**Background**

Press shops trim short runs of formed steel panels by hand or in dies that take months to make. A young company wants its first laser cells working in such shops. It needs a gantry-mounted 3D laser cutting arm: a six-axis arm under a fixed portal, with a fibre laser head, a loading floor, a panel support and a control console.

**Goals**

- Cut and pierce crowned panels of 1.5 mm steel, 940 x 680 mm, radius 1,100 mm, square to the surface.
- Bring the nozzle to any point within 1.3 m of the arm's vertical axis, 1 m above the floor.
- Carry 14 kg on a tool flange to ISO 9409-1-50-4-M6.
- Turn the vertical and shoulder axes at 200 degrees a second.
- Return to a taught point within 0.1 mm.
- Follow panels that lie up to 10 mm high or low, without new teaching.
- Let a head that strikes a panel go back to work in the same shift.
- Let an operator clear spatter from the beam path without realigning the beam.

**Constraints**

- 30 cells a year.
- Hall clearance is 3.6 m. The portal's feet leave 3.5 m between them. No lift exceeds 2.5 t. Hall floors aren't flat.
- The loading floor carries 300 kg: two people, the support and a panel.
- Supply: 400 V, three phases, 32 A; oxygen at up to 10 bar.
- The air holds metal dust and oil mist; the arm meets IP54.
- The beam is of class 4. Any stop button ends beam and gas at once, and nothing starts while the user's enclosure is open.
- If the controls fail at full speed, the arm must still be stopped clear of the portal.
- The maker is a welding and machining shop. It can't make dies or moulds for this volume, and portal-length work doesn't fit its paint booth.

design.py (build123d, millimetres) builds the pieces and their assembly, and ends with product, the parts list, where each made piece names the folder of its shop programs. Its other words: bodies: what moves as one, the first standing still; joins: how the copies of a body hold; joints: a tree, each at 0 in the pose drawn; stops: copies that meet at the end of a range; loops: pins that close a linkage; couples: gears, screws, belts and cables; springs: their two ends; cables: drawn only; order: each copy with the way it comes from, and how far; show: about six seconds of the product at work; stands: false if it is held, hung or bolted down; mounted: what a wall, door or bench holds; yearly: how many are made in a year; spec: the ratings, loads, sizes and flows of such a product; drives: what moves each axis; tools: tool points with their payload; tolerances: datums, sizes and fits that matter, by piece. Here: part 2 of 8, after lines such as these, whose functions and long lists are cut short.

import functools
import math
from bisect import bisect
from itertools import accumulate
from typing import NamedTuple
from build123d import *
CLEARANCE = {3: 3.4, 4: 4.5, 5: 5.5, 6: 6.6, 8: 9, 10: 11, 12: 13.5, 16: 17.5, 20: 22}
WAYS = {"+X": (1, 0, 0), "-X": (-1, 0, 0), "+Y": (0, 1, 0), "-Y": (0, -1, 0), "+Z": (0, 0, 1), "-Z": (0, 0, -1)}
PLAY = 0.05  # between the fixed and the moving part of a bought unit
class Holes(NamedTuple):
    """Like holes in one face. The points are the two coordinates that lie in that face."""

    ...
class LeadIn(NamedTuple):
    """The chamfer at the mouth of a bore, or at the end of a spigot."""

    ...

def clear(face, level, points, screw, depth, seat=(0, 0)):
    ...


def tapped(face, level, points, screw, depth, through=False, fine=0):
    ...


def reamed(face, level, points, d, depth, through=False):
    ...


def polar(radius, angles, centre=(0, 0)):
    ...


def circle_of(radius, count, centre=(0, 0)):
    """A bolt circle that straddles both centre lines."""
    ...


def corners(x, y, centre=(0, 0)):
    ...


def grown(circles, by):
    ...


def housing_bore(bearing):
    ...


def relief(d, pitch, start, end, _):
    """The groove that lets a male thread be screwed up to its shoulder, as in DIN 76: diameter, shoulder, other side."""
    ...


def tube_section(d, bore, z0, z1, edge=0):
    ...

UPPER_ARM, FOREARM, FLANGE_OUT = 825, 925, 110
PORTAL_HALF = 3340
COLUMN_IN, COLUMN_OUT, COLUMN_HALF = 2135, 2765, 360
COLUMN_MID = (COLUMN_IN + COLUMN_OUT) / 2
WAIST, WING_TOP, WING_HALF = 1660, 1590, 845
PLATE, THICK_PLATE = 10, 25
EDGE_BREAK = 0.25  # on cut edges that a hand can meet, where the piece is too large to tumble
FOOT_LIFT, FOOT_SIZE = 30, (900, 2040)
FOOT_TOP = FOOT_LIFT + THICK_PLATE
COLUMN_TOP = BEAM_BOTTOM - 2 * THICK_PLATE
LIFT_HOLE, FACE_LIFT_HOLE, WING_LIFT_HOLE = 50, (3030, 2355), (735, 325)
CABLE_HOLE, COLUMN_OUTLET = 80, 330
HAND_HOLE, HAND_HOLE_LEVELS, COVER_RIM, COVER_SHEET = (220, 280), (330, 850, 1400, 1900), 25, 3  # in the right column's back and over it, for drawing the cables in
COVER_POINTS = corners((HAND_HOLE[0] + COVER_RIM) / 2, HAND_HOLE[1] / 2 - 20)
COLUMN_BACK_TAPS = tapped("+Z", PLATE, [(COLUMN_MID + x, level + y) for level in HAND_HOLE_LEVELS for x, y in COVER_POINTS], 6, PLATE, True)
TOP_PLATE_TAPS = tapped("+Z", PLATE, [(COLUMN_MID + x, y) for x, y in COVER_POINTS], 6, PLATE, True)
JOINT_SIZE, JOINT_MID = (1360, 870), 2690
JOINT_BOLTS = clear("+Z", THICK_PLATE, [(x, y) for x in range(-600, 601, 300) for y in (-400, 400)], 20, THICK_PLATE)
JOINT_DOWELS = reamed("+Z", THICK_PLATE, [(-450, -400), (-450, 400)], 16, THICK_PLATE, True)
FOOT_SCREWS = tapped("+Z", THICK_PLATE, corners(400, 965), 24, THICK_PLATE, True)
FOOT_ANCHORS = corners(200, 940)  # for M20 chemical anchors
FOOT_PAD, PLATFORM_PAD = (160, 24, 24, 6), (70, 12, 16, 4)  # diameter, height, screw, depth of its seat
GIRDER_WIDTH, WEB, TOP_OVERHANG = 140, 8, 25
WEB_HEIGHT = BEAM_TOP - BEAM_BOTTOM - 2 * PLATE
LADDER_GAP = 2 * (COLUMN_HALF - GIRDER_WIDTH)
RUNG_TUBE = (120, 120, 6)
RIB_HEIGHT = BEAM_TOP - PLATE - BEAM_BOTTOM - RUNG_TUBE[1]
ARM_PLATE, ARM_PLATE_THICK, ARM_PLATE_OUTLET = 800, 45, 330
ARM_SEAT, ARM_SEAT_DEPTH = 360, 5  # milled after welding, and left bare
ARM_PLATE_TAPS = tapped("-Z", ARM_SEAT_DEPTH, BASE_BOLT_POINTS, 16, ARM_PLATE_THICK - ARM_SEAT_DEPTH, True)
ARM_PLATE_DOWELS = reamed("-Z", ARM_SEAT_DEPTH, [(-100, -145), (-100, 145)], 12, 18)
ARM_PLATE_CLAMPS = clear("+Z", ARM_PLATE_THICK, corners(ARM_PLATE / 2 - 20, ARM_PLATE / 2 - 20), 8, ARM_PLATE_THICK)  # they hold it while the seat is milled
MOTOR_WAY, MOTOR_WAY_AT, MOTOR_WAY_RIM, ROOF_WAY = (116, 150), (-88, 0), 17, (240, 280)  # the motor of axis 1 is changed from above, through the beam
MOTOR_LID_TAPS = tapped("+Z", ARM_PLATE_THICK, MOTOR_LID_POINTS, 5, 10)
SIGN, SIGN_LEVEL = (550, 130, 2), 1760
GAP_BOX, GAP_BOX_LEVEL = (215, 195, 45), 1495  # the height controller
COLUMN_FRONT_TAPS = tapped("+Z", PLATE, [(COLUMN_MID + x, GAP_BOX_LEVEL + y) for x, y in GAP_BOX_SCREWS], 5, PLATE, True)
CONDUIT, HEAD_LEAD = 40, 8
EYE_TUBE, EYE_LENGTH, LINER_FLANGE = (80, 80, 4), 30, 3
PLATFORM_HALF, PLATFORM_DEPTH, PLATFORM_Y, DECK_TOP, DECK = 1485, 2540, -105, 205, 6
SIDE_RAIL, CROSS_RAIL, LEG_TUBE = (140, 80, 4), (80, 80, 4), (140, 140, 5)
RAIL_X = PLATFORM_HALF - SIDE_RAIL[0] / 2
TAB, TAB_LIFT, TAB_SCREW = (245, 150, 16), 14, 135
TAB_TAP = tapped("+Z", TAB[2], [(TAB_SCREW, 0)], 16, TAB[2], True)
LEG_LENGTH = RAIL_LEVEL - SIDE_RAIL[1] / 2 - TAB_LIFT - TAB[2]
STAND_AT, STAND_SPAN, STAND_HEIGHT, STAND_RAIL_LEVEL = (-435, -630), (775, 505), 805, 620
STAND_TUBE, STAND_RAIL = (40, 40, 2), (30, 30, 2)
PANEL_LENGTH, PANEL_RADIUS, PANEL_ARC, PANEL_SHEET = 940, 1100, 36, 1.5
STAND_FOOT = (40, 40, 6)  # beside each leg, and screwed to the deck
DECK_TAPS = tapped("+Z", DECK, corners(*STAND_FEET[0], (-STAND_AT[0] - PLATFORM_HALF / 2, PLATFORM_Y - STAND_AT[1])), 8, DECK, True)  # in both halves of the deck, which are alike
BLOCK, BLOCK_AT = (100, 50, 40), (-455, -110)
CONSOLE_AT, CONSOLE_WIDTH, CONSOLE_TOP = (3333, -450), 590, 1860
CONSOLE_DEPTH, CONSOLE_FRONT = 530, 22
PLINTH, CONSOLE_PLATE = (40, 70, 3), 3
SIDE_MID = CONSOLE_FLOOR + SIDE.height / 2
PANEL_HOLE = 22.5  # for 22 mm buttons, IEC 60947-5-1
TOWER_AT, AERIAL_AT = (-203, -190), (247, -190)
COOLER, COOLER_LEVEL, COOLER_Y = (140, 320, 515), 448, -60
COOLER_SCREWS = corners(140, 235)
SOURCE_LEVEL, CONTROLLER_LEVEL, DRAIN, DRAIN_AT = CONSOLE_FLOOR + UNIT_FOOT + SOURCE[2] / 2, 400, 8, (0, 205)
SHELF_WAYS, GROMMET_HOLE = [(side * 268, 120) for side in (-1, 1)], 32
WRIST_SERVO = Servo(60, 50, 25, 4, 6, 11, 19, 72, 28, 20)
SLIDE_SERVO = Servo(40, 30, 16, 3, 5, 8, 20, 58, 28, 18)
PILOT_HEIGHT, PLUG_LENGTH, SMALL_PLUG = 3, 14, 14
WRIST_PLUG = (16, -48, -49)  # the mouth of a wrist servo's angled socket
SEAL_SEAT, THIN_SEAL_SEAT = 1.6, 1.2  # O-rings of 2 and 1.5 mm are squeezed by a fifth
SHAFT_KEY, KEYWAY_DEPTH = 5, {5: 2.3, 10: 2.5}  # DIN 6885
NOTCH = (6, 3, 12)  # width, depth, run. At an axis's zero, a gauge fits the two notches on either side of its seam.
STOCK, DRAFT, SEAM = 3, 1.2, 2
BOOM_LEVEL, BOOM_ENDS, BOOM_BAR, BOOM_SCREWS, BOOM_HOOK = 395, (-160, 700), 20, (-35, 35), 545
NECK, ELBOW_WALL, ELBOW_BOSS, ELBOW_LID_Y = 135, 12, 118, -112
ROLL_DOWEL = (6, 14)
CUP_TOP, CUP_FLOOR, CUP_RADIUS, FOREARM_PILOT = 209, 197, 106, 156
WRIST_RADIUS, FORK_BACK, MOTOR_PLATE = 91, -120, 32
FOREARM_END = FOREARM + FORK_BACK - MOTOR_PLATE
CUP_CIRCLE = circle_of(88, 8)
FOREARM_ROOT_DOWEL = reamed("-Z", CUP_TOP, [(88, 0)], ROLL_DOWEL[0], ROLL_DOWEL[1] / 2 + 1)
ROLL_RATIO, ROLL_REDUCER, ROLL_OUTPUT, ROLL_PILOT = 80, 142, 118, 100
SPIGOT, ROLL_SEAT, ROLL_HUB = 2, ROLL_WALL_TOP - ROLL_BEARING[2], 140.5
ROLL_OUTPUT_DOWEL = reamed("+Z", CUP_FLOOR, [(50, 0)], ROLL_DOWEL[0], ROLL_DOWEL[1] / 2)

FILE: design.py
CUP_DOWELS = [reamed("+Z", CUP_TOP + 4, ROLL_OUTPUT_DOWEL.points, ROLL_DOWEL[0], CUP_TOP + 4 - CUP_FLOOR, True), reamed("+Z", CUP_TOP, FOREARM_ROOT_DOWEL.points, ROLL_DOWEL[0], ROLL_DOWEL[1] / 2)]
ROLL_TUBE, ROLL_TUBE_ENDS, LINER = (25, 22), (37, CUP_TOP + 13), (32, 6)  # a plug passes beside a lead; a rounded liner on each mouth: outside, depth of its seat
CUP_PROFILE = [
    (ROLL_TUBE[0] / 2, CUP_FLOOR, 0.5), (ROLL_OUTPUT / 2, CUP_FLOOR), (ROLL_OUTPUT / 2, CUP_FLOOR - 2, 0.5), (96, CUP_FLOOR - 2), (96, NECK + SEAM, 0.5), (CUP_RADIUS, NECK + SEAM, 1),
    (CUP_RADIUS, CUP_TOP, 0.5), (FOREARM_PILOT / 2 - 0.05, CUP_TOP), (FOREARM_PILOT / 2 - 0.05, CUP_TOP + 4, 1), (ROLL_TUBE[0] / 2, CUP_TOP + 4, 0.5),
]
CUP_HOLES = clear("-Z", CUP_FLOOR - 2, CUP_CIRCLE, 6, CUP_TOP - CUP_FLOOR + 2)
ROLL_TUBE_BODY = ROLL_TUBE[0] / 2 - 0.25
ROLL_TUBE_PROFILE = [(ROLL_TUBE[1] / 2, ROLL_TUBE_ENDS[0], 0.3), (ROLL_TUBE_BODY, ROLL_TUBE_ENDS[0], 0.3), (ROLL_TUBE_BODY, CUP_FLOOR - 1), (ROLL_TUBE[0] / 2 - 0.02, CUP_FLOOR), (ROLL_TUBE[0] / 2 - 0.02, CUP_TOP + 4),
                     (14.5, CUP_TOP + 4), (14.5, ROLL_TUBE_ENDS[1] - LINER[1]), (ROLL_TUBE_BODY, ROLL_TUBE_ENDS[1] - LINER[1]), (ROLL_TUBE_BODY, ROLL_TUBE_ENDS[1], 0.3), (ROLL_TUBE[1] / 2, ROLL_TUBE_ENDS[1], 0.3)]
# The wrist's leads are held only at the elbow and at their motors. Coiled in the forearm, 1.5 m of them twist with axis 4, and let the wrist be drawn out and unplugged.
COIL_RADIUS, COIL_START, COIL_PITCH, COIL_TURNS = 50, 300, 88, 2.75

# ---------------------------------------------------------------- wrist
# The origin is the wrist centre; along a cheek's axis, z runs outward. Both axes end in a strain wave reducer, which has no backlash, and run in oil.
# A belt in each cheek drives them: axis 5 directly, axis 6 through the cross shaft and a mitre pair, whose 0.08 of play is 0.02 at the nozzle.

TILT_RATIO, FLANGE_RATIO = 100, 50
FORK_FLAT, FORK_GAP, FORK_ROOT, FORK_FILLET, CHEEK_CAP = 82, 94, -92, 10, 84
CHEEK, PULLEY_ROOM, PULLEY_FLOOR = FORK_GAP / 2, 66, 60
BELT_PITCH, BELT_WIDTH, BELT_BACK, BELT_LENGTHS = 3, 9, 1.3, (480, 612)  # profile GT3 3M
INPUT_TEETH, MOTOR_TEETH, PULLEY_ENDS = 30, 34, (66, 79)
BELT_SPANS = [(length - BELT_PITCH * (INPUT_TEETH + MOTOR_TEETH) / 2) / 2 for length in BELT_LENGTHS]
BELT_WAYS, BELT_WAY_END = [[(x, side * 71, 8) for x in (-14, 14)] for side in (1, -1)], -25


def pulley_radius(teeth):
    return teeth * BELT_PITCH / (2 * math.pi) - 0.38


def both(points):
    """The points and their twins on the other side of the forearm's axis."""
    return [*points, *((-x, -y) for x, y in points)]


# Three cartridges, each a sleeve with two flanged bearings and a shaft: the input of axis 5, the cross shaft and the input of axis 6.
SHAFT_BEARING, BEARING_FLANGE, SHAFT_SEAL, CHEEK_BEARING = (10, 22, 6), (25, 1.5), (14, 26, 4), (40, 52, 7)
SLEEVE, SLEEVE_NOSE, SLEEVE_STEP, SLEEVE_END = CHEEK_BEARING[0], 28, 42, 62
INPUT_BEARING, MITRE_BEARING, OUTER_BEARING, CHEEK_SEAT = 41.5, 24, 58, 50  # the levels of their flanged faces; the floor of the cheek's bearing
SHAFT_END, SHAFT_FLAT, HUB_LENGTH, HUB_WELL = 8, 3.5, 9, 14
SLEEVE_BORE = [(SHAFT_SEAL[1] / 2, OUTER_BEARING - BEARING_FLANGE[1]), (housing_bore(SHAFT_BEARING) / 2, OUTER_BEARING - BEARING_FLANGE[1], 0.3)]
WRIST_SLEEVE_PROFILE = [(housing_bore(SHAFT_BEARING) / 2, MITRE_BEARING + BEARING_FLANGE[1], 0.3), (SLEEVE_NOSE / 2 - 0.1, MITRE_BEARING + BEARING_FLANGE[1], 0.5), (SLEEVE_NOSE / 2 - 0.1, SLEEVE_STEP),
                        (SLEEVE / 2 - 0.015, SLEEVE_STEP, 0.5), (SLEEVE / 2 - 0.015, SLEEVE_END, 0.3), (SHAFT_SEAL[1] / 2, SLEEVE_END, 0.3), *SLEEVE_BORE]
WRIST_SLEEVE_HOLES = clear("+Z", SLEEVE_END, circle_of(16.5, 4), 3, SLEEVE_END - SLEEVE_STEP)
INPUT_SLEEVE_PROFILE = [(housing_bore(SHAFT_BEARING) / 2, INPUT_BEARING + BEARING_FLANGE[1], 0.3), (SLEEVE / 2 - 0.015, INPUT_BEARING + BEARING_FLANGE[1], 0.5), (SLEEVE / 2 - 0.015, PULLEY_FLOOR),
                        (29, PULLEY_FLOOR), (29, PULLEY_FLOOR + 3, 0.3), (SHAFT_SEAL[1] / 2, PULLEY_FLOOR + 3, 0.3), *SLEEVE_BORE]
INPUT_SLEEVE_HOLES = clear("+Z", PULLEY_FLOOR + 3, circle_of(24.5, 4), 3, 3)
# An O-ring on each sleeve keeps the oil from the screws and the belts: in the tilting body's bore, and in the case of the reducer of axis 5.
SLEEVE_GROOVE = 2
WRIST_SLEEVE_GROOVE, INPUT_SLEEVE_GROOVE = ((d - 2 * THIN_SEAL_SEAT, level - SLEEVE_GROOVE / 2, level + SLEEVE_GROOVE / 2) for d, level in ((SLEEVE_NOSE, 36), (SLEEVE, 45.2)))  # root, from, to
MITRE_MODULE, MITRE_TEETH, MITRE_FACE, MITRE_BACK, MITRE_HUB, MITRE_PLAY = 1.25, 20, 5, 23, 20, 0.08
MITRE_TAP = tapped("+X", MITRE_HUB / 2, [(0, MITRE_BACK - 4)], 4, MITRE_HUB / 2, True)
SHAFT_TOP, INPUT_TIP, MITRE_TIP = PULLEY_ENDS[0] + HUB_LENGTH - 0.3, INPUT_BEARING - HUB_LENGTH + 0.3, 10


def shaft_profile(tip, shoulder):
    end, seat, collar = SHAFT_END / 2 - 0.01, SHAFT_BEARING[0] / 2 - 0.005, SHAFT_SEAL[0] / 2
    return [(0, tip), (end, tip, 0.4), (end, shoulder), (seat, shoulder, 0.3), (seat, OUTER_BEARING), (collar, OUTER_BEARING, 0.5), (collar, PULLEY_ENDS[0], 0.3), (end, PULLEY_ENDS[0]), (end, SHAFT_TOP, 0.4), (0, SHAFT_TOP)]


INPUT_SHAFT_PROFILE, MITRE_SHAFT_PROFILE = shaft_profile(INPUT_TIP, INPUT_BEARING), shaft_profile(MITRE_TIP, MITRE_BEARING + 0.3)
SEAL_TRACK, SEAL_TRACK_SKIN = (SHAFT_SEAL[0], OUTER_BEARING, PULLEY_ENDS[0]), 1  # under the shaft seal's lip: hardened this deep, and plunge ground to DIN 3760
INPUT_FLATS, MITRE_FLATS = ([(SHAFT_FLAT, tip, end), (SHAFT_FLAT, PULLEY_ENDS[0] + 1, SHAFT_TOP)] for tip, end in ((INPUT_TIP, INPUT_BEARING - 1), (MITRE_TIP, MITRE_BACK - 1)))
SHAFT_TAP, INPUT_TAP = tapped("+Z", SHAFT_TOP, [(0, 0)], 4, 8), tapped("-Z", INPUT_TIP, [(0, 0)], 4, 8)

# The reducer of axis 5 lies between the tilting body and one cheek; that of axis 6 stands on the tilting body's nose.
TILT_REDUCER, TILT_FACE, TILT_PILOT = 110, 25, 52
TILT_HALF, TILT_SIDES, NOSE_END, NOSE_PILOT = 42.5, (1 - CHEEK, 43), 64, 60
TILT_OUTPUT_HOLES = clear("-Y", TILT_SIDES[0], both(polar(31.5, (-45, 0, 45))), 5, TILT_FACE - TILT_SIDES[0], (9.5, 9))
TILT_OUTPUT_TAPS = tapped("-Z", TILT_FACE, TILT_OUTPUT_HOLES.points, 5, 10)
TILT_SLEEVE_TAPS = [tapped(face, level, WRIST_SLEEVE_HOLES.points, 3, 6.5) for face, level in (("-Y", -SLEEVE_STEP), ("+Z", SLEEVE_STEP))]
TILT_PLUG_TAP = tapped("-Z", -TILT_HALF, [(0, 0)], 12, TILT_HALF - 12, True)
TILT_LEAD_INS = {
    "pilot": [LeadIn("+Y", TILT_FACE + SPIGOT, TILT_PILOT - 0.04, spigot=True)],
    "side": [LeadIn("-Y", TILT_SIDES[0], SLEEVE), LeadIn("-Y", -SLEEVE_STEP, SLEEVE_NOSE)],
    "nose": [LeadIn("+Z", NOSE_END, NOSE_PILOT), LeadIn("+Z", NOSE_END - PILOT_HEIGHT - 0.5, SLEEVE), LeadIn("+Z", SLEEVE_STEP, SLEEVE_NOSE)],
}
FLANGE_CASE_TOP, FLANGE_BACK, FLANGE_PILOT = 96, 101, 20
FLANGE_CASE_HOLES = clear("+Z", FLANGE_CASE_TOP, both(polar(38.5, (-45, 0, 45))), 4, FLANGE_CASE_TOP - NOSE_END)
TILT_NOSE_TAPS = tapped("+Z", NOSE_END, FLANGE_CASE_HOLES.points, 4, 9.2)
# At the zero of axis 5, a pin goes through the cheek into the tilting body. Axis 6 is set from the flange's dowel, square to that body's side.
ZERO_PIN = reamed("-Y", TILT_SIDES[0], [(0, 52)], 5, 8)
# Tool flange to ISO 9409-1-50-4-M6.
FLANGE_PROFILE = [(0, FLANGE_BACK - SPIGOT), (FLANGE_PILOT / 2 - 0.02, FLANGE_BACK - SPIGOT, 0.3), (FLANGE_PILOT / 2 - 0.02, FLANGE_BACK), (31.5, FLANGE_BACK, 0.5), (31.5, FLANGE_OUT, 0.5),
                  (15.75, FLANGE_OUT, 0.5), (15.75, FLANGE_OUT - 6), (0, FLANGE_OUT - 6)]
FLANGE_TAPS = tapped("+Z", FLANGE_OUT, circle_of(25, 4), 6, FLANGE_OUT - FLANGE_BACK, True)
FLANGE_DOWEL_HOLE = reamed("+Z", FLANGE_OUT, [(25, 0)], 6, FLANGE_OUT - FLANGE_BACK, True)
FLANGE_HOLES = clear("+Z", FLANGE_OUT, circle_of(24, 8), 4, FLANGE_OUT - FLANGE_BACK, (8, 4.5))
FLANGE_OUTPUT_TAPS = tapped("+Z", FLANGE_BACK, FLANGE_HOLES.points, 4, 9)
FLANGE_DOWEL, TOOL_DOWEL = (4, 12), (6, 16)
FLANGE_OUTPUT_DOWEL = reamed("+Z", FLANGE_BACK, [(-24, 0)], FLANGE_DOWEL[0], FLANGE_DOWEL[1] / 2)
FLANGE_CLOCK_HOLE = reamed("+Z", FLANGE_OUT, FLANGE_OUTPUT_DOWEL.points, FLANGE_DOWEL[0], FLANGE_OUT - FLANGE_BACK, True)

# The whole wrist comes off the forearm by four bolts through the cheeks.
WRIST_BOLTS, WRIST_BOLT_SEAT, WRIST_DOWELS, PLATE_SCREWS = corners(60, 56), 12, [(76, 0), (-72, 0)], both([(70, 25)])
FORK_HOLES, FORK_BOLT_WAYS = clear("+Z", WRIST_BOLT_SEAT, WRIST_BOLTS, 8, 45), Holes("-Z", FORK_BACK, WRIST_BOLTS, 11, WRIST_BOLT_SEAT - FORK_BACK - 45, through=False)
FORK_SCALLOPS = [[(x * out, y * out, 7) for out in (1, 1.2)] for x, y in WRIST_BOLTS]
FORK_DOWEL_HOLES = reamed("-Z", FORK_BACK, WRIST_DOWELS, 6, 11)
FORK_PLATE_TAPS = tapped("-Z", FORK_BACK, PLATE_SCREWS, 5, 12)
FORK_CASE_HOLES = clear("+Y", WRIST_RADIUS, polar(51, (45, 75, 105, 135, 195, 225, 315, 345)), 4, WRIST_RADIUS - CHEEK, (8, WRIST_RADIUS - CHEEK - 17))
TILT_CASE_TAPS = tapped("+Z", CHEEK, [(x, -z) for x, z in FORK_CASE_HOLES.points], 4, 10)
FORK_SLEEVE_TAPS = tapped("+Y", PULLEY_FLOOR, INPUT_SLEEVE_HOLES.points, 3, 6.5)
FORK_ZERO_PIN = reamed("-Y", -WRIST_RADIUS, ZERO_PIN.points, ZERO_PIN.d, WRIST_RADIUS - CHEEK, True)._replace(seat=(8, WRIST_RADIUS - CHEEK - 17))
SPOT_FACE = 10  # on the fork's round skin, each counterbore starts on a flat
FORK_SPOT_FACES = [[Holes(holes.face, holes.level, [(x, z)], SPOT_FACE, math.ceil(WRIST_RADIUS + 0.5 - math.sqrt(WRIST_RADIUS**2 - (math.hypot(x, max(z, 0)) + SPOT_FACE / 2) ** 2)), through=False)
                    for x, z in holes.points] for holes in (FORK_CASE_HOLES, FORK_ZERO_PIN)]
CHEEK_POINTS = circle_of(38.2, 4)
FORK_CAP_TAPS = [tapped(face, side * FORK_FLAT, CHEEK_POINTS, 4, 8) for face, side in (("+Y", 1), ("-Y", -1))]
CAP_BORES = [(CHEEK_CAP + 2, FORK_FLAT), (PULLEY_ROOM + 4, FORK_FLAT - THIN_SEAL_SEAT), (PULLEY_ROOM, PULLEY_FLOOR)]  # diameter, floor
LINE_BORES = [(housing_bore(CHEEK_BEARING), -PULLEY_FLOOR, -CHEEK_SEAT), (CHEEK_BEARING[1] - 4, -CHEEK_SEAT, -CHEEK), (SLEEVE, CHEEK, PULLEY_FLOOR)]  # bored from one side, after the gap is cut
FORK_LEAD_INS = [[LeadIn(face, side * PULLEY_FLOOR, d, 0.8), LeadIn(face, side * (FORK_FLAT - THIN_SEAL_SEAT), PULLEY_ROOM, 0.3)]
                 for face, side, d in (("+Y", 1, SLEEVE), ("-Y", -1, housing_bore(CHEEK_BEARING)))]
CHEEK_CAP_PROFILE = [(0, FORK_FLAT - 2), (PULLEY_ROOM / 2 - 0.02, FORK_FLAT - 2, 0.3), (PULLEY_ROOM / 2 - 0.02, FORK_FLAT), (CHEEK_CAP / 2, FORK_FLAT), (CHEEK_CAP / 2, FORK_FLAT + 4, 0.5), (0, FORK_FLAT + 4)]
CHEEK_CAP_HOLES = clear("+Z", FORK_FLAT + 4, CHEEK_POINTS, 4, 4)
FOREARM_END_TAPS = tapped("+Z", FOREARM_END, WRIST_BOLTS, 8, 18)
FOREARM_DOWEL_HOLES = reamed("+Z", FOREARM_END, WRIST_DOWELS, 6, 11)

# The motors lie across the forearm between two side plates. Each is on a slide, whose slots set its belt's tension.
PLATE_BACK = FORK_BACK - MOTOR_PLATE
MOTOR_FACE, SIDE_PLATE, SIDE_PLATE_IN, SIDE_PLATE_END, SIDE_WINDOW = 61, 8, 32, -304, (60, 106, -227)  # window: width, length, middle
MOTOR_SLIDE, SLIDE_SCREWS, SLIDE_TRAVEL = (64, 84, 4), corners(20, SIDE_PLATE_IN + SIDE_PLATE / 2), 3
MOTOR_SLIDE_TAPS = tapped("+Z", MOTOR_SLIDE[2], WRIST_SERVO.holes().points, WRIST_SERVO.screw, MOTOR_SLIDE[2], True)
MOTOR_PULLEY_TAP = tapped("+X", pulley_radius(MOTOR_TEETH), [(0, sum(PULLEY_ENDS) / 2)], 3, pulley_radius(MOTOR_TEETH), True)
LEAD_CLIP, LEAD_CLIP_AT = (7, 16, 12, MOTOR_FACE + WRIST_PLUG[2], 4), -293
SIDE_END_TAPS = tapped("+Y", PLATE_BACK, [(x, SIDE_PLATE / 2) for x in (-42, 42)], 5, 12)
SIDE_EDGE_TAPS = [tapped(face, side * MOTOR_FACE, [(z - span, SIDE_PLATE / 2) for z, _ in SLIDE_SCREWS[:2]], 4, 8) for face, side, span in zip(("+X", "-X"), (1, -1), BELT_SPANS)]
SIDE_CLIP_TAP = tapped("+Z", SIDE_PLATE, [(0, LEAD_CLIP_AT)], LEAD_CLIP[4], SIDE_PLATE, True)
PLATE_PROFILE = tube_section(2 * WRIST_RADIUS, 0, PLATE_BACK, FORK_BACK, 0.5)
PLATE_BOLT_HOLES = clear("+Z", FORK_BACK, WRIST_BOLTS, 8, MOTOR_PLATE)
PLATE_DOWEL_HOLES = reamed("+Z", FORK_BACK, WRIST_DOWELS, 6, MOTOR_PLATE, True)
PLATE_SCREW_HOLES = clear("-Z", PLATE_BACK, PLATE_SCREWS, 5, MOTOR_PLATE, (10, 12))
PLATE_SIDE_HOLES = clear("+Z", FORK_BACK, corners(SIDE_PLATE_IN + SIDE_PLATE / 2, SIDE_END_TAPS.points[1][0]), 5, MOTOR_PLATE, (10, 12))

# ---------------------------------------------------------------- cutting head
# On the tool, z runs out of the flange and x up along the head. Along the optics, z runs up from the flange's axis.

ADAPTER_NECK, ADAPTER_TOP, BREAKAWAY_TOP, TOOL_D = 22, 30, 54, 88  # the neck passes between the fork's cheeks at the end of axis 5
ADAPTER_PROFILE = [(0, -4), (15.73, -4, 0.5), (15.73, 0), (31.5, 0, 0.5), (31.5, ADAPTER_NECK), (TOOL_D / 2, ADAPTER_NECK, 0.5), (TOOL_D / 2, ADAPTER_TOP, 0.5),
                   (15, ADAPTER_TOP, 0.5), (15, ADAPTER_TOP - 4), (0, ADAPTER_TOP - 4)]
ADAPTER_HOLES = clear("+Z", ADAPTER_TOP, FLANGE_TAPS.points, 6, ADAPTER_TOP, (11, 7))
ADAPTER_DOWEL_HOLE = reamed("+Z", ADAPTER_TOP, FLANGE_DOWEL_HOLE.points, 6, ADAPTER_TOP, True)
BREAKAWAY_SEAM = ADAPTER_TOP + 11  # its screws hold only the half below
BREAKAWAY_HOLES = clear("+Z", BREAKAWAY_SEAM, circle_of(37, 4), 5, BREAKAWAY_SEAM - ADAPTER_TOP, (9.5, 5.5))
ADAPTER_TAPS = tapped("+Z", ADAPTER_TOP, BREAKAWAY_HOLES.points, 5, ADAPTER_TOP - ADAPTER_NECK, True)
# Two wire lanyards join the coupling's halves, and catch the head within 45 mm when it comes off
LANYARD, LANYARD_EYE, LANYARD_FLAT, LANYARD_SPLAY = 2, (14, 1.5), TOOL_D / 2 - 0.5, 15  # the wire; the eye's length and thickness
LANYARD_TAPS = [[tapped(face, side * LANYARD_FLAT, [(0, (low + high) / 2)], 5, 10) for face, side in (("+Y", 1), ("-Y", -1))]
                for low, high in ((ADAPTER_TOP, BREAKAWAY_SEAM), (BREAKAWAY_SEAM, BREAKAWAY_TOP))]
RAIL_ENDS, RAIL_HALF, RAIL_HEIGHT, SCREW_LEVEL, SLIDE_LEAD = (-45, 140), 25, 26, BREAKAWAY_TOP + 18, 4
RAIL_HOLES = clear("+Z", BREAKAWAY_TOP + 6, corners(19, 10, (-11, 0)), 4, 6)
BREAKAWAY_TAPS = tapped("+Z", BREAKAWAY_TOP, RAIL_HOLES.points, 4, 9)
RAIL_MOTOR_TAPS = tapped("+X", RAIL_ENDS[1], corners(SLIDE_SERVO.bolts, SLIDE_SERVO.bolts, (0, SCREW_LEVEL)), 3, 8)
SLIDER_AT, SLIDER_HALF, SLIDER_TOP = 42, 25, BREAKAWAY_TOP + 35
BODY_ENDS, BODY_SIZE = (-30, 72), (56, 60)
OPTIC_OUT = SLIDER_TOP + BODY_SIZE[0] / 2
SLIDER_TAPS = tapped("+Z", SLIDER_TOP, corners(15, 24, (SLIDER_AT, 0)), 4, 8, True)
BODY_HOLES = clear("-X", -BODY_SIZE[0] / 2, [(y, x) for x, y in SLIDER_TAPS.points], 4, BODY_SIZE[0], (8, 8))
TUBE_TOP, CONE_END, CERAMIC_END, NOZZLE_TIP = 135, -100, -116, -132
LENS, LENS_THICK, WINDOW_THICK, COLLIMATOR_LEVEL, LIGHT_WAY = 30, 6, 5, 76, 24
COLLIMATOR_FOCUS, LENS_FOCUS, STAND_OFF = 75, 150, 1
# The fibre ends in the collimator's focus, and the lens focuses on the work; the window moves that focus down by 0.3 of its thickness.
FIBRE_END = COLLIMATOR_LEVEL + LENS_THICK / 2 + COLLIMATOR_FOCUS
FOCUS_LEVEL = NOZZLE_TIP - STAND_OFF + LENS_FOCUS + 0.3 * WINDOW_THICK - LENS_THICK / 2
OPTIC_POINTS, CONE_POINTS, CONE_PINS = corners(17, 17), corners(9, 23), [(0, -24), (0, 24)]
BODY_TAPS = [tapped(face, level, points, 3, 7) for face, level, points in zip(("-Z", "+Z"), BODY_ENDS, (CONE_POINTS, OPTIC_POINTS))]
CONE_DOWEL = (3, 8)  # one round, and one a diamond pin that is free along the line between them
BODY_PINS, CONE_PIN_HOLES = reamed("-Z", BODY_ENDS[0], CONE_PINS, 3, 4), reamed("+Z", BODY_ENDS[0], CONE_PINS, 3, 4.3)
BODY_WATER = Holes("+Y", BODY_SIZE[1] / 2, [(-21, 5)], 4.2, BODY_SIZE[1])
BODY_WATER_TAPS = [tapped(face, side * BODY_WATER.level, BODY_WATER.points, 5, 7, True) for face, side in (("+Y", 1), ("-Y", -1))]
# Two screws push the focus lens's cell against two spring plungers, by 1 mm each way, and so centre the beam in the nozzle.
CELL, CELL_ROOM, CELL_FLOOR, CELL_HEIGHT = 36, 38, FOCUS_LEVEL - 2.5, 14
CELL_PROFILE = [(13, CELL_FLOOR), (CELL / 2, CELL_FLOOR, 0.3), (CELL / 2, CELL_FLOOR + CELL_HEIGHT, 0.3), (LENS / 2 + 0.025, CELL_FLOOR + CELL_HEIGHT, 0.3), (LENS / 2 + 0.025, FOCUS_LEVEL), (13, FOCUS_LEVEL)]
CENTRING_SCREW = (5, 10)
CENTRING_TAPS = [tapped(sign + axis, side * size / 2, [(0, CELL_FLOOR + CELL_HEIGHT / 2)], CENTRING_SCREW[0], (size - CELL) / 2, True) for sign, side in (("-", -1), ("+", 1)) for axis, size in zip("XY", BODY_SIZE)]
# The carrier stands on a shoulder of its own, which takes the collimator seal's push: the cell lies free under it.
CELL_PLAY = 0.15
CARRIER, CARRIER_SEAT = 40, CELL_FLOOR + CELL_HEIGHT + CELL_PLAY
BODY_BORES, BODY_LEAD_IN = [(CARRIER, CARRIER_SEAT, BODY_ENDS[1]), (CELL_ROOM, CELL_FLOOR, CARRIER_SEAT), (LIGHT_WAY, *BODY_ENDS)], LeadIn("+Z", BODY_ENDS[1], CARRIER)
CARRIER_PROFILE = [(13, CARRIER_SEAT, 0.3), (CARRIER / 2 - 0.03, CARRIER_SEAT, 0.3), (CARRIER / 2 - 0.03, BODY_ENDS[1] - 0.5, 0.3), (LENS / 2 - 0.05, BODY_ENDS[1] - 0.5),
                   (LENS / 2 - 0.05, COLLIMATOR_LEVEL - SEAL_SEAT, 0.3), (13, COLLIMATOR_LEVEL - SEAL_SEAT, 0.3)]
# The protective window comes out at the front in a drawer. It lies in a pocket on its O-ring, under a threaded ring.
# A sprung PTFE seal, pressed into the drawer's underside, slides up the cone's ramp and holds the gas there.
DRAWER, DRAWER_FRONT = (38, 18), (5, 30)  # width, height; thickness, height
DRAWER_TOP, DRAWER_SEAL, DRAWER_WEB, WINDOW_RING = BODY_ENDS[0] + DRAWER[1], (30, 2.6), 2, (32, 27, 6.5)  # the seal: outside, fitted height; the ring: thread, bore, height
SEAL_JACKET = (3, 0.5, 0.15)  # free height, wall, and how tight it sits
WINDOW_SEAT = BODY_ENDS[0] + DRAWER_SEAL[1] + DRAWER_WEB + SEAL_SEAT
DRAWER_BORES = [(LIGHT_WAY, BODY_ENDS[0]), (LENS - 0.9, WINDOW_SEAT - SEAL_SEAT), (LENS + 0.1, WINDOW_SEAT)]  # from the top, for the beam, the O-ring and the window: diameter, floor
DRAWER_TAP = tapped("+Z", DRAWER_TOP, [(0, 0)], WINDOW_RING[0], WINDOW_RING[2] + 1, fine=1)
DRAWER_LEAD_IN = LeadIn("-Z", BODY_ENDS[0] + PLAY, DRAWER_SEAL[0], 0.3)
DRAWER_WAY = [(x, 0, DRAWER[0] / 2 + 0.1) for x in (0, -BODY_SIZE[0])]
BODY_DRAWER_TAP = tapped("-X", -BODY_SIZE[0] / 2, [(0, DRAWER_TOP + 6.5)], 4, 8)
DRAWER_HOLE = clear("-X", -BODY_SIZE[0] / 2 - DRAWER_FRONT[0], BODY_DRAWER_TAP.points, 4, DRAWER_FRONT[0])
AMPLIFIER, AMPLIFIER_LEVEL = (30, 40, 15), 50  # the gap sensor's, 0.2 m from the nozzle
BODY_AMPLIFIER_TAPS = tapped("-X", -BODY_SIZE[0] / 2, [(y, AMPLIFIER_LEVEL) for y in (-10, 10)], 3, 6.5)
AMPLIFIER_HOLES = clear("+Z", AMPLIFIER[2], [(y, 0) for y, _ in BODY_AMPLIFIER_TAPS.points], 3, AMPLIFIER[2])
COLLIMATOR_PROFILE = [(LENS / 2 + 0.05, BODY_ENDS[1], 0.5), (28, BODY_ENDS[1], 0.5), (28, BODY_ENDS[1] + 6, 0.5), (20, BODY_ENDS[1] + 6), (20, TUBE_TOP, 1), (10, TUBE_TOP), (10, TUBE_TOP - 16), (8, TUBE_TOP - 16),
                      (8, 110), (LIGHT_WAY / 2, 110), (LIGHT_WAY / 2, COLLIMATOR_LEVEL + LENS_THICK), (LENS / 2 + 0.05, COLLIMATOR_LEVEL + LENS_THICK)]
COLLIMATOR_THREADS = [(20, 1, TUBE_TOP, TUBE_TOP - 13, False)]
COLLIMATOR_HOLES = clear("+Z", BODY_ENDS[1] + 6, OPTIC_POINTS, 3, 6)
COLLIMATOR_SQUARE = 46  # the flange's flats pass 2 mm over the slide's motor block
CONE_PROFILE = [(6, CONE_END + THIN_SEAL_SEAT), (9, CONE_END + THIN_SEAL_SEAT), (9, CONE_END), (14, CONE_END, 0.7), (14, CONE_END + 12), (16, CONE_END + 12), (19, -62), (19, -54), (28, -54, 1), (28, BODY_ENDS[0] - 0.5),
                (26.7, BODY_ENDS[0]), (11, BODY_ENDS[0], 0.5), (11, -55), (6, -55)]
CONE_THREADS = [(28, 1, CONE_END, CONE_END + 10, True)]
CONE_HOLES = clear("-Z", -54, CONE_POINTS, 3, 24)
CONE_GAS_TAP = tapped("+Y", 28, [(0, -42)], 10, 22, True, fine=1)
UNION_PROFILE = [(11, CONE_END - 9, 0.3), (17, CONE_END - 9, 1.5), (17, CONE_END + 9, 0.5), (14, CONE_END + 9), (14, CONE_END - 3), (13.1, CONE_END - 3), (13.1, CONE_END - 6), (11, CONE_END - 6)]
UNION_THREADS = [(28, 1, CONE_END + 9, CONE_END - 0.5, False)]
NOZZLE_PROFILE = [(0.75, NOZZLE_TIP), (2, NOZZLE_TIP), (10, CERAMIC_END - 4), (10, CERAMIC_END, 0.3), (5.5, CERAMIC_END), (5.5, CERAMIC_END + 7, 0.6), (3, CERAMIC_END + 7), (3, NOZZLE_TIP + 6), (0.75, NOZZLE_TIP + 6)]
NOZZLE_THREADS = [(11, 0.75, CERAMIC_END + 7, CERAMIC_END + 1.5, True)]
FOCUS_NUT = (32, 6)  # locks the fibre's socket, one turn of which moves the focus by 4 mm
SOCKET_ENDS, SOCKET_SHOULDER, FIBRE_TOP = (TUBE_TOP - 11, 170), TUBE_TOP + FOCUS_NUT[1] + 2, 230
# A stay on the head's side clamps the conduit ahead of the fibre's plug. So the bayonet takes no pull, and the last bend, which may be of 100 mm at rest, never moves.
FIBRE_BEND, FIBRE_ARC, CONDUIT_CLAMP = 150, 105, (CONDUIT, 46, 20, 32, 6)  # the clamp: bore, outside, width, from its middle to its screw, screw
STAY_WIDTH, STAY_THICK, STAY_BACK, STAY_LEVELS = 20, 10, 26, (10, 42)
STAY_HEEL, STAY_KNEE = ((BODY_SIZE[1] / 2 + STAY_WIDTH / 2, level) for level in (0, 80))
STAY_END, STAY_SCREW = (polar(radius, (180 - FIBRE_ARC,), (FIBRE_BEND, FIBRE_TOP))[0] for radius in (FIBRE_BEND, FIBRE_BEND - CONDUIT_CLAMP[3]))
STAY_TAP = tapped("+Z", STAY_THICK, [STAY_SCREW], CONDUIT_CLAMP[4], STAY_THICK, True)
STAY_HOLES = clear("+X", BODY_SIZE[1] / 2 + STAY_WIDTH, [(level, STAY_THICK / 2) for level in STAY_LEVELS], 5, STAY_WIDTH)
BODY_STAY_TAPS = tapped("-Y", -BODY_SIZE[1] / 2, [(STAY_BACK - STAY_THICK / 2, level) for level in STAY_LEVELS], 5, 11)

# ---------------------------------------------------------------- conduit hangers

HANGER_X, HANGER_LUG = 880, (50, 40, 6)
BEAM_DROP, BOOM_DROP = 515, 430  # from the hanger's screw to the middle of the conduit
SADDLE = (CONDUIT + 2 * HEAD_LEAD + 3, 70, 24)  # bore, outside, length
SADDLE_TOP, INSERT = SADDLE[1] / 2 + 12, (7, 12)  # the heat-set insert: outside, length
BOOM_HOLES = clear("-Y", -BOOM_BAR / 2, [(x, 0) for x in (*BOOM_SCREWS, BOOM_HOOK)], 6, BOOM_BAR)

# ---------------------------------------------------------------- modelling helpers

def section(x, y0, y1, z0, z1, n, mid, slope, side):
    """The outline across X at x: y0 to y1 wide at height mid, z0 to z1 high. n: 2 an ellipse, 3 full, 6 nearly square; (above, below) if they differ. Both halves lean in from mid by slope, the draft."""
    y, half, edges = (y0 + y1) / 2, (y1 - y0) / 2, []
    for high, power in zip((z1 - mid, z0 - mid), n if isinstance(n, tuple) else (n, n)):
        if abs(high) < 1e-6:
            edges.append(Edge.make_line((x, y1, mid), (x, y0, mid)))
            continue
        lean = min(slope * abs(high), 0.6 * half)
        turns = [k * math.pi / 400 for k in range(401)]
        rise = [abs(math.sin(t)) ** (2 / power) if 0 < k < 400 else 0 for k, t in enumerate(turns)]
        fine = [Vector(x, y + (half - lean * r) * math.copysign(abs(math.cos(t)) ** (2 / power), math.cos(t)), mid + high * r) for t, r in zip(turns, rise)]
        run = [0, *accumulate((b - a).length for a, b in zip(fine, fine[1:]))]
        spots = [(bisect(run, s := run[-1] * k / 12) - 1, s) for k in range(1, 12)]
        points = [fine[0], *(fine[i] + (fine[i + 1] - fine[i]) * ((s - run[i]) / (run[i + 1] - run[i])) for i, s in spots), fine[-1]]
        ways = [Vector(0, -lean, way * high).normalized() * (run[-1] / 12) for way in (1, -1)]
        edges.append(Edge.make_spline(points, ways, parameters=list(range(13)), scale=False))
    return Wire([edges[side < 0], Edge.make_line((x, y0, mid), (x, y1, mid))] if side else edges)


def rounded(s, depth, how):
    """Rows that close the end s over depth: a "dome", a barrel about "y" or "z" (which narrows at its tip, for draft), or "flat" with an edge of that radius."""
    x, y0, y1, z0, z1, n, mid = s
    y, out = (y0 + y1) / 2, []
    for f in (0.12, 0.2, 0.3, 0.4, 0.5, 0.6, 0.7, 0.8, 0.87, 0.93, 0.97, 0.99, 1):
        fy, fz = {"dome": (f, f), "y": (1, f), "z": (f, 1 - (1 - f) ** 4 * 1.3), "flat": (1, 1)}[how]
        edge = abs(depth) * (1 - f) * (how == "flat")
        out.append((x + depth * (1 - math.sqrt(1 - f * f)), y + (y0 - y) * fy + edge, y + (y1 - y) * fy - edge, mid + (z0 - mid) * fz + edge, mid + (z1 - mid) * fz - edge, n, mid))
    return out


def even(rows):
    """Rows at even steps, on curves that pass through the given ones and never overshoot them: a loft through uneven sections bulges."""
    flat = [(*r[:5], *(r[5] if isinstance(r[5], tuple) else (r[5], r[5])), r[6]) for r in rows]
    steps = [math.hypot(b[0] - a[0], max(abs(v - u) for u, v in zip(a[1:5], b[1:5]))) for a, b in zip(flat, flat[1:])]
    rates = [[(v - u) / h for u, v in zip(a, b)] for a, b, h in zip(flat, flat[1:], steps)]
    slopes = [rates[0], *([2 * p * q / (p + q) if p * q > 0 else 0 for p, q in zip(a, b)] for a, b in zip(rates, rates[1:])), rates[-1]]
    out, count = [], min(max(round(sum(steps) / 15), 20), 40)
    for i in range(count):
        s, k = i * sum(steps) / (count - 1), 0
        while k < len(steps) - 1 and s > steps[k]:
            s, k = s - steps[k], k + 1
        t, h = s / steps[k], steps[k]
        r = [(1 + 2 * t) * (1 - t) ** 2 * a + t * (1 - t) ** 2 * h * p + t * t * (3 - 2 * t) * b + t * t * (t - 1) * h * q for a, b, p, q in zip(flat[k], flat[k + 1], slopes[k], slopes[k + 1])]
        out.append((*r[:5], (r[5], r[6]), r[7]))
    return out


def laid(rows, wall, start, end, past):
    rows = [(*r[:5], r[5] if len(r) > 5 else 2.5, r[6] if len(r) > 6 else (r[3] + r[4]) / 2) for r in rows]
    if wall:
        slope = lambda k, i: (rows[min(k + 1, len(rows) - 1)][i] - rows[max(k - 1, 0)][i]) / (rows[min(k + 1, len(rows) - 1)][0] - rows[max(k - 1, 0)][0])
        rows = [(r[0], *(r[i] + wall * math.hypot(1, slope(k, i)) * (1 if i % 2 else -1) for i in range(1, 5)), *r[5:]) for k, r in enumerate(rows)]
    for way, how in ((1, start), (-1, end)):
        first, rest = (rows[0], rows[1:]) if way > 0 else (rows[-1], rows[-2::-1])
        first = (first[0] + way * (wall if how else -past * bool(wall)), *first[1:])
        rows = ((rounded(first, way * max(how[0] - wall, 1), how[1]) if how else [first]) + rest)[::way]
    return even(rows)


def body(rows, wall=0.0, start=None, end=None, side=0, past=1.0, draft=1.5, at=Plane.XY):
    """A smooth solid along X through rows (x, y0, y1, z0, z1, n, mid); n and mid may be left off; mid = z0 (a flat bottom) is for solid bodies with square or dome ends only.
    start, end: (depth, "dome", "y", "z" or "flat") closes that end inside the first or last x, round or with an edge radius, and the next row lies further in than depth; None cuts it square and leaves it open.
    With wall: the room inside, which runs past an open end. side: 1 or -1 gives only what lies above or below mid; a room then reaches 1 past it, so that a half shell is the one less the other. at: where X, Y and Z lie."""
    rows = [(*r[:6], r[6] - side * bool(wall)) for r in laid(rows, wall, start, end, past)]
    near = [(rows[max(k - 1, 0)], rows[min(k + 1, len(rows) - 1)]) for k in range(len(rows))]
    steep = [min(math.hypot(1, max(abs(b[1] - a[1]), abs(b[2] - a[2])) / (b[0] - a[0])), 4) for a, b in near]
    return Solid.make_loft([at * section(*r, math.tan(math.radians(draft)) * s, side) for r, s in zip(rows, steep)])


def chamfered(points):
    """The corners of a half section; a third number breaks that corner."""
    out = []
    for before, point, after in zip(points[-1:] + points[:-1], points, points[1:] + points[:1]):
        if len(point) > 2 and point[2]:
            for other in (before, after):
                share = point[2] / math.dist(point[:2], other[:2])
                out.append(tuple(a + (b - a) * share for a, b in zip(point[:2], other[:2])))
        else:
            out.append(tuple(point[:2]))
    return out


def outline(points, plane=Plane.XY):
    with BuildSketch(plane) as sketch:
        Polygon(*points, align=None)
    return sketch.sketch


def half_section(points):
    return outline(chamfered(points), Plane.XZ)


def tangents(circles):
    """Round the circles anticlockwise: each with the angles at which the outline meets and leaves it."""
    x0, y0 = (sum(circle[k] for circle in circles) / len(circles) for k in (0, 1))
    ring = sorted(circles, key=lambda c: math.atan2(c[1] - y0, c[0] - x0))
    leave = [math.degrees(math.atan2(b[1] - a[1], b[0] - a[0]) - math.acos((a[2] - b[2]) / math.dist(a[:2], b[:2]))) for a, b in zip(ring, ring[1:] + ring[:1])]
    return [(circle, leave[k - 1], leave[k - 1] + (leave[k] - leave[k - 1]) % 360) for k, circle in enumerate(ring)]


def hull(circles, plane=Plane.XY):
    """The face that a band round these circles (x, y, radius) encloses."""
    if len(circles) == 1:
        return plane * Face(Wire.make_circle(circles[0][2], Plane(circles[0][:2])))
    arcs = [polar(r, (start, (start + end) / 2, end), (x, y)) for (x, y, r), start, end in tangents(circles)]
    edges = [edge for arc, after in zip(arcs, arcs[1:] + arcs[:1]) for edge in (Edge.make_three_point_arc(*arc), Edge.make_line(arc[2], after[0]))]
    return plane * Face(Wire(edges))


def rounded_box(width, height, radius, centre=(0, 0)):
    return [(x, y, radius) for x, y in corners(width / 2 - radius, height / 2 - radius, centre)]


def plane_at(axis, level):
    """The plane across an axis; a sketch on it takes the two other coordinates in their order."""
    return {"X": Plane.YZ.offset(level), "Y": Plane.XZ.offset(-level), "Z": Plane.XY.offset(level)}[axis]


def prism(circles, start, end, axis="Z", mode=Mode.ADD):
    extrude(hull(circles, plane_at(axis, start)), end - start, dir=WAYS["+" + axis], mode=mode)


def drafted(circles, root, face, axis="Y", mode=Mode.ADD):
    """A boss that has these circles at its face and widens toward its root."""
    lean = abs(face - root) * math.tan(math.radians(DRAFT))
    loft([hull(grown(circles, lean), plane_at(axis, root)), hull(circles, plane_at(axis, face))], ruled=True, mode=mode)


def rod(d, start, end, axis="Z", at=(0, 0), mode=Mode.ADD):
    prism([(*at, d / 2)], start, end, axis, mode)


def bore(d, start, end, axis="Z", at=(0, 0)):
    rod(d, start, end, axis, at, Mode.SUBTRACT)


def block(x, y, z, mode=Mode.ADD):
    with Locations((sum(x) / 2, sum(y) / 2, sum(z) / 2)):
        Box(x[1] - x[0], y[1] - y[0], z[1] - z[0], mode=mode)


def about(size):
    return -size / 2, size / 2


ALL = about(4000)


def drill(*groups):
    """Cuts the holes. Under a blind thread the core hole goes three pitches further, and under a blind reamed hole 1 mm."""
    for group in groups:
        cuts = [(group.d, group.depth), group.seat]
        if group.kind == "tapped" and not group.through:
            cuts.append((group.d - group.pitch(), group.depth + 3 * group.pitch()))
        if group.kind == "reamed" and not group.through:
            cuts.append((group.d - 0.2, group.depth + 1))
        with Locations(*(Plane(mouth, z_dir=WAYS[group.face]) for mouth in group.mouths())):
            for d, depth in cuts:
                if d:
                    Cylinder(d / 2, depth, align=(Align.CENTER, Align.CENTER, Align.MAX), mode=Mode.SUBTRACT)


def lead_in(*edges):
    for face, level, d, size, at, spigot in edges:
        mouth, way = Plane(Holes(face, level, [at], d, size).mouths()[0], z_dir=WAYS[face]), -1 if spigot else 1
        corner = [(d / 2 - way * 0.1, -size - 0.1), (d / 2 + way * (size + 0.1), 0.1), (d / 2 - way * 0.1, 0.1)]
        revolve(outline(corner, Plane(mouth.origin, mouth.x_dir, -mouth.y_dir)), Axis(mouth.origin, mouth.z_dir), mode=Mode.SUBTRACT)


def pierce(points, d, sheet):
    drill(Holes("+Z", sheet, points, d, sheet))


def break_edges(cut):
    """Chamfers the level ones among these edges: round a plate's two faces or a tube's ends."""
    chamfer(cut.filter_by(Plane.XY), EDGE_BREAK)


def keyway(width, bore_d):
    block((0, bore_d / 2 + KEYWAY_DEPTH[width]), about(width), ALL, Mode.SUBTRACT)


def cut_notch(outline, face, level):
    prism(outline, *sorted((level, level - NOTCH[1] * WAYS[face]["XYZ".index(face[1])])), face[1], Mode.SUBTRACT)


def flank(module, teeth, backlash):
    """Radius and half angle of an involute tooth: at its root, up its flank, and at its tip."""
    pitch, pressure = module * teeth / 2, math.radians(20)
    base, root, tip = pitch * math.cos(pressure), pitch - 1.25 * module, pitch + module
    start = max(base, root)

    def half(radius):
        angle = math.acos(min(base / radius, 1))
        return math.degrees((math.pi * module / 2 - backlash) / (2 * pitch) + math.tan(pressure) - pressure - math.tan(angle) + angle)

    return [(root, half(start))] + [(r, half(r)) for r in (start, (start + tip) / 2, tip)]


def toothed(module, teeth, backlash, plane):
    """A gear's section, with a tooth on +x."""
    rows, edges = flank(module, teeth, backlash), []
    sides = [[polar(r, (k * 360 / teeth + side * a,))[0] for r, a in rows] for k in range(teeth) for side in (-1, 1)]
    for rising, falling, following in zip(sides[::2], sides[1::2], sides[2::2] + sides[:1]):
        edges += [Edge.make_three_point_arc(*rising[1:]), Edge.make_line(rising[3], falling[3]), Edge.make_three_point_arc(*falling[1:]), Edge.make_line(falling[0], following[0])]
        if rows[1][0] > rows[0][0]:
            edges += [Edge.make_line(*rising[:2]), Edge.make_line(*falling[:2])]
    return plane * Face(Wire.combine(edges)[0])


def folded_section(width, pan, plane):
    inner = pan.sheet
    with BuildSketch(plane) as sketch:
        with Locations((0, pan.depth)):
            RectangleRounded(width, 2 * pan.depth, inner + pan.sheet)
            RectangleRounded(width - 2 * pan.sheet, 2 * (pan.depth - pan.sheet), inner, mode=Mode.SUBTRACT)
        Rectangle(2 * width, 2 * pan.depth, mode=Mode.INTERSECT)
    return sketch.sketch


def fold(pan):
    """The pan's web lies on z = 0 and its flanges stand up; its corners are left open."""
    bend = 2 * pan.sheet
    extrude(folded_section(pan.width, pan, Plane.XZ), pan.height / 2 - bend * (pan.sides == 4), both=True)
    if pan.sides == 4:
        extrude(folded_section(pan.height, pan, Plane.YZ), pan.width / 2 - bend, both=True)


def make_turned(profile, *holes):
    with BuildPart() as piece:
        revolve(half_section(profile), Axis.Z)
        drill(*holes)
    return piece.part


def make_relieved(profile, threads):
    with BuildPart() as piece:
        revolve(half_section(profile), Axis.Z)
        for thread in threads:
            root, *sides = relief(*thread)
            revolve(half_section(tube_section(thread[0] + 1, root, *sorted(sides))), Axis.Z, mode=Mode.SUBTRACT)
    return piece.part


def make_tube(section, length, dressed=False):
    """A length of cold-formed rectangular tube, along z."""
    width, height, wall = section
    with BuildPart() as tube:
        with BuildSketch():
            RectangleRounded(width, height, 2 * wall)
            RectangleRounded(width - 2 * wall, height - 2 * wall, wall, mode=Mode.SUBTRACT)
        extrude(amount=length / 2, both=True)
        if dressed:
            break_edges(tube.edges())
    return tube.part


def make_plate(width, height, thickness, *openings, dressed=False):
    """A rectangular plate; each opening is its points and its diameter."""
    with BuildPart() as plate:
        block(about(width), about(height), (0, thickness))
        if dressed:
            break_edges(plate.edges())
        for points, d in openings:
            pierce(points, d, thickness)
    return plate.part


# ---------------------------------------------------------------- pieces of the portal


def make_column_face():
    inner, outer = COLUMN_IN + PLATE, COLUMN_OUT - PLATE
    with BuildPart() as face:
        extrude(outline([(inner, FOOT_TOP), (outer, FOOT_TOP), (outer, WAIST), (COLUMN_OUT, WAIST), (PORTAL_HALF, COLUMN_TOP), (inner, COLUMN_TOP)]), PLATE)
        pierce([FACE_LIFT_HOLE], LIFT_HOLE, PLATE)
        break_edges(face.edges())
    return face.part


def make_column_front():
    with BuildPart() as front:
        add(make_column_face())
        pierce([(COLUMN_MID, GAP_BOX_LEVEL)], GROMMET_HOLE, PLATE)  # the height controller's lead
        drill(COLUMN_FRONT_TAPS)
    return front.part


def hand_hole(centre):
    return rounded_box(*HAND_HOLE, 40, centre)


def make_column_back():
    with BuildPart() as back:
        add(make_column_face())
        for level in HAND_HOLE_LEVELS:
            prism(hand_hole((COLUMN_MID, level)), 0, PLATE, mode=Mode.SUBTRACT)
            break_edges(back.edges(Select.LAST))
        drill(COLUMN_BACK_TAPS)
    return back.part


def make_hand_cover():
    with BuildPart() as cover:
        prism(rounded_box(*(size + 2 * COVER_RIM for size in HAND_HOLE), 15), 0, COVER_SHEET)
        break_edges(cover.edges())
        pierce(COVER_POINTS, CLEARANCE[6], COVER_SHEET)
    return cover.part


def wing_outline(top):
    half = [(WING_HALF, FOOT_TOP), (COLUMN_HALF, WING_TOP), (COLUMN_HALF, top)]
    return outline(half + [(-x, y) for x, y in reversed(half)])


def make_inner_wing():
    with BuildPart() as wing:
        extrude(wing_outline(COLUMN_TOP), PLATE)
        break_edges(wing.edges())
    return wing.part


def make_outer_wing():
    with BuildPart() as wing:
        extrude(wing_outline(WAIST), PLATE)
        pierce([(side * WING_LIFT_HOLE[0], WING_LIFT_HOLE[1]) for side in (-1, 1)], LIFT_HOLE, PLATE)
        pierce([(0, COLUMN_OUTLET)], CABLE_HOLE, PLATE)
        break_edges(wing.edges())
    return wing.part


SLOPE = math.degrees(math.atan2(COLUMN_TOP - WAIST, PORTAL_HALF - COLUMN_OUT))
SLOPE_LENGTH = math.floor((COLUMN_TOP - WAIST - PLATE * math.cos(math.radians(SLOPE))) / math.sin(math.radians(SLOPE)))


def make_slope_plate():
    return make_plate(SLOPE_LENGTH, 2 * (COLUMN_HALF - PLATE), PLATE)


def make_diaphragm():
    return make_plate(COLUMN_OUT - COLUMN_IN - 2 * PLATE, 2 * (COLUMN_HALF - PLATE), PLATE, ([(0, 0)], CABLE_HOLE))


def make_foot_plate():
    with BuildPart() as plate:
        prism(rounded_box(*FOOT_SIZE, 20), 0, THICK_PLATE)
        break_edges(plate.edges())
        pierce(FOOT_ANCHORS, 26, THICK_PLATE)
        drill(FOOT_SCREWS)
    return plate.part


def make_joint_plate():
    with BuildPart() as plate:
        prism(rounded_box(*JOINT_SIZE, 10), 0, THICK_PLATE)
        pierce([(COLUMN_MID - JOINT_MID, 0)], CABLE_HOLE, THICK_PLATE)
        break_edges(plate.edges())
        drill(JOINT_BOLTS, JOINT_DOWELS)
    return plate.part


def pad_profile(d, height, screw, seat):
    return [(0, 0), (d / 2, 0, 1), (d / 2, height / 2), (screw, height), (screw / 2 + 0.25, height, 0.5), (screw / 2 + 0.25, height - seat), (0, height - seat)]


def make_foot_pad():
    return make_turned(pad_profile(*FOOT_PAD))


def make_web():
    return make_plate(2 * (PORTAL_HALF - PLATE), WEB_HEIGHT, WEB)


def make_bottom_flange():
    return make_plate(2 * PORTAL_HALF, GIRDER_WIDTH, PLATE, dressed=True)


def make_top_plate():
    with BuildPart() as plate:
        block(about(2 * PORTAL_HALF), about(2 * (COLUMN_HALF + TOP_OVERHANG)), (0, PLATE))
        for opening in (rounded_box(*ROOF_WAY, 40, MOTOR_WAY_AT), hand_hole((COLUMN_MID, 0))):
            prism(opening, 0, PLATE, mode=Mode.SUBTRACT)
        break_edges(plate.edges())
        drill(TOP_PLATE_TAPS)
    return plate.part


def make_end_plate():
    return make_plate(2 * COLUMN_HALF, WEB_HEIGHT, PLATE, dressed=True)


def make_rung():
    return make_tube(RUNG_TUBE, LADDER_GAP)


def make_rib():
    return make_plate(LADDER_GAP, RIB_HEIGHT, PLATE, ([(0, 0)], CABLE_HOLE))


MOTOR_OPENING, ARM_SEAT_OUTLINE = rounded_box(*MOTOR_WAY, 12, MOTOR_WAY_AT), rounded_box(ARM_SEAT, ARM_SEAT, 30)


def make_arm_plate():
    with BuildPart() as plate:
        prism(rounded_box(ARM_PLATE, ARM_PLATE, 20), 0, ARM_PLATE_THICK)
        pierce([(ARM_PLATE_OUTLET, 0)], CABLE_HOLE, ARM_PLATE_THICK)
        break_edges(plate.edges())
        prism(MOTOR_OPENING, 0, ARM_PLATE_THICK, mode=Mode.SUBTRACT)
        prism(ARM_SEAT_OUTLINE, 0, ARM_SEAT_DEPTH, mode=Mode.SUBTRACT)
        drill(ARM_PLATE_TAPS, ARM_PLATE_DOWELS, ARM_PLATE_CLAMPS, MOTOR_LID_TAPS)
    return plate.part


def make_sign():
    with BuildPart() as sign:
        prism(rounded_box(*SIGN[:2], 6), 0, SIGN[2])
        break_edges(sign.edges())
    return sign.part


def make_conduit_eye():
    return make_tube(EYE_TUBE, EYE_LENGTH)


def make_eye_liner():
    width, _, wall = EYE_TUBE
    with BuildPart() as liner:
        prism(rounded_box(width - 2 * wall - 0.6, width - 2 * wall - 0.6, wall), *about(EYE_LENGTH))
        prism(rounded_box(width - 2, width - 2, 2 * wall), EYE_LENGTH / 2, EYE_LENGTH / 2 + LINER_FLANGE)
        bore(SADDLE[0], *ALL)
        fillet(liner.edges().filter_by(lambda edge: edge.is_closed), 2)
    return liner.part


def make_hanger_lug():
    with BuildPart() as lug:
        block(about(HANGER_LUG[1]), (-HANGER_LUG[1] / 2, HANGER_LUG[0] - HANGER_LUG[1] / 2), (0, HANGER_LUG[2]))
        pierce([(0, 0)], CLEARANCE[6], HANGER_LUG[2])
    return lug.part


def make_saddle():
    inside, outside, length = SADDLE
    with BuildPart() as saddle:
        rod(outside, *about(length), "X")
        rod(20, 0, SADDLE_TOP)
        bore(inside, *about(length), "X")
        bore(INSERT[0], SADDLE_TOP - INSERT[1], SADDLE_TOP)
    return saddle.part


def make_boom():
    with BuildPart() as boom:
        block(BOOM_ENDS, about(BOOM_BAR), about(BOOM_BAR))
        drill(BOOM_HOLES)
    return boom.part


# ---------------------------------------------------------------- pieces of the platform and the stand

CROSS_RAIL_LENGTH = 2 * RAIL_X - SIDE_RAIL[0]
STAND_RAIL_LENGTHS = [span - STAND_TUBE[0] for span in STAND_SPAN]


def make_deck():
    return make_plate(PLATFORM_HALF, PLATFORM_DEPTH, DECK, (DECK_TAPS.points, DECK_TAPS.d), dressed=True)


def make_side_rail():
    return make_tube(SIDE_RAIL, PLATFORM_DEPTH - 2 * DECK)


def make_rail_cap():
    return make_plate(*SIDE_RAIL[:2], DECK)


def make_cross_rail():
    return make_tube(CROSS_RAIL, CROSS_RAIL_LENGTH)


def make_platform_leg():
    return make_tube(LEG_TUBE, LEG_LENGTH)


def make_foot_tab():
    length, width, thickness = TAB
    with BuildPart() as tab:
        prism(rounded_box(length, width, 10, ((length - width) / 2, 0)), 0, thickness)
        pierce([(0, 0)], 20, thickness)  # drains the leg
        drill(TAB_TAP)
    return tab.part


def make_platform_pad():
    return make_turned(pad_profile(*PLATFORM_PAD))


def make_stand_leg():
    return make_tube(STAND_TUBE, STAND_HEIGHT, dressed=True)


def make_long_rail():
    return make_tube(STAND_RAIL, STAND_RAIL_LENGTHS[0])


def make_short_rail():
    return make_tube(STAND_RAIL, STAND_RAIL_LENGTHS[1])


def make_stand_foot():
    return make_plate(*STAND_FOOT, ([(0, 0)], CLEARANCE[8]))


def make_work_panel():
    """The crowned panel that is being cut; the origin is its centre of curvature."""
    radii = (PANEL_RADIUS, PANEL_RADIUS + PANEL_SHEET)
    inner, outer = (polar(radius, (90 - PANEL_ARC / 2, 90, 90 + PANEL_ARC / 2)) for radius in radii)
    with BuildPart() as panel:
        with BuildSketch(Plane.YZ):
            with BuildLine():
                ThreePointArc(*inner)
                ThreePointArc(*outer)
                Line(inner[0], outer[0])
                Line(inner[2], outer[2])
            make_face()
        extrude(amount=PANEL_LENGTH / 2, both=True)
    return panel.part


def make_setting_block():
    with BuildPart() as piece:
        block(about(BLOCK[0]), about(BLOCK[1]), about(BLOCK[2]))
    return piece.part


# ---------------------------------------------------------------- pieces of the console and the pedestal

PLINTH_TIE = CONSOLE_DEPTH - 2 * PLINTH[0]
COOLER_POINTS = [(x - COOLER_Y, y + COOLER_LEVEL - SIDE_MID) for x, y in COOLER_SCREWS]


def make_plinth_rail():
    return make_tube(PLINTH, CONSOLE_WIDTH, dressed=True)


def make_plinth_tie():
    return make_tube(PLINTH, PLINTH_TIE)


def make_console_floor():
    return make_plate(CONSOLE_WIDTH, CONSOLE_DEPTH, CONSOLE_PLATE, ([DRAIN_AT], DRAIN), dressed=True)


def make_console_roof():
    return make_plate(CONSOLE_WIDTH, CONSOLE_DEPTH, CONSOLE_PLATE, ([TOWER_AT, AERIAL_AT], PANEL_HOLE), dressed=True)
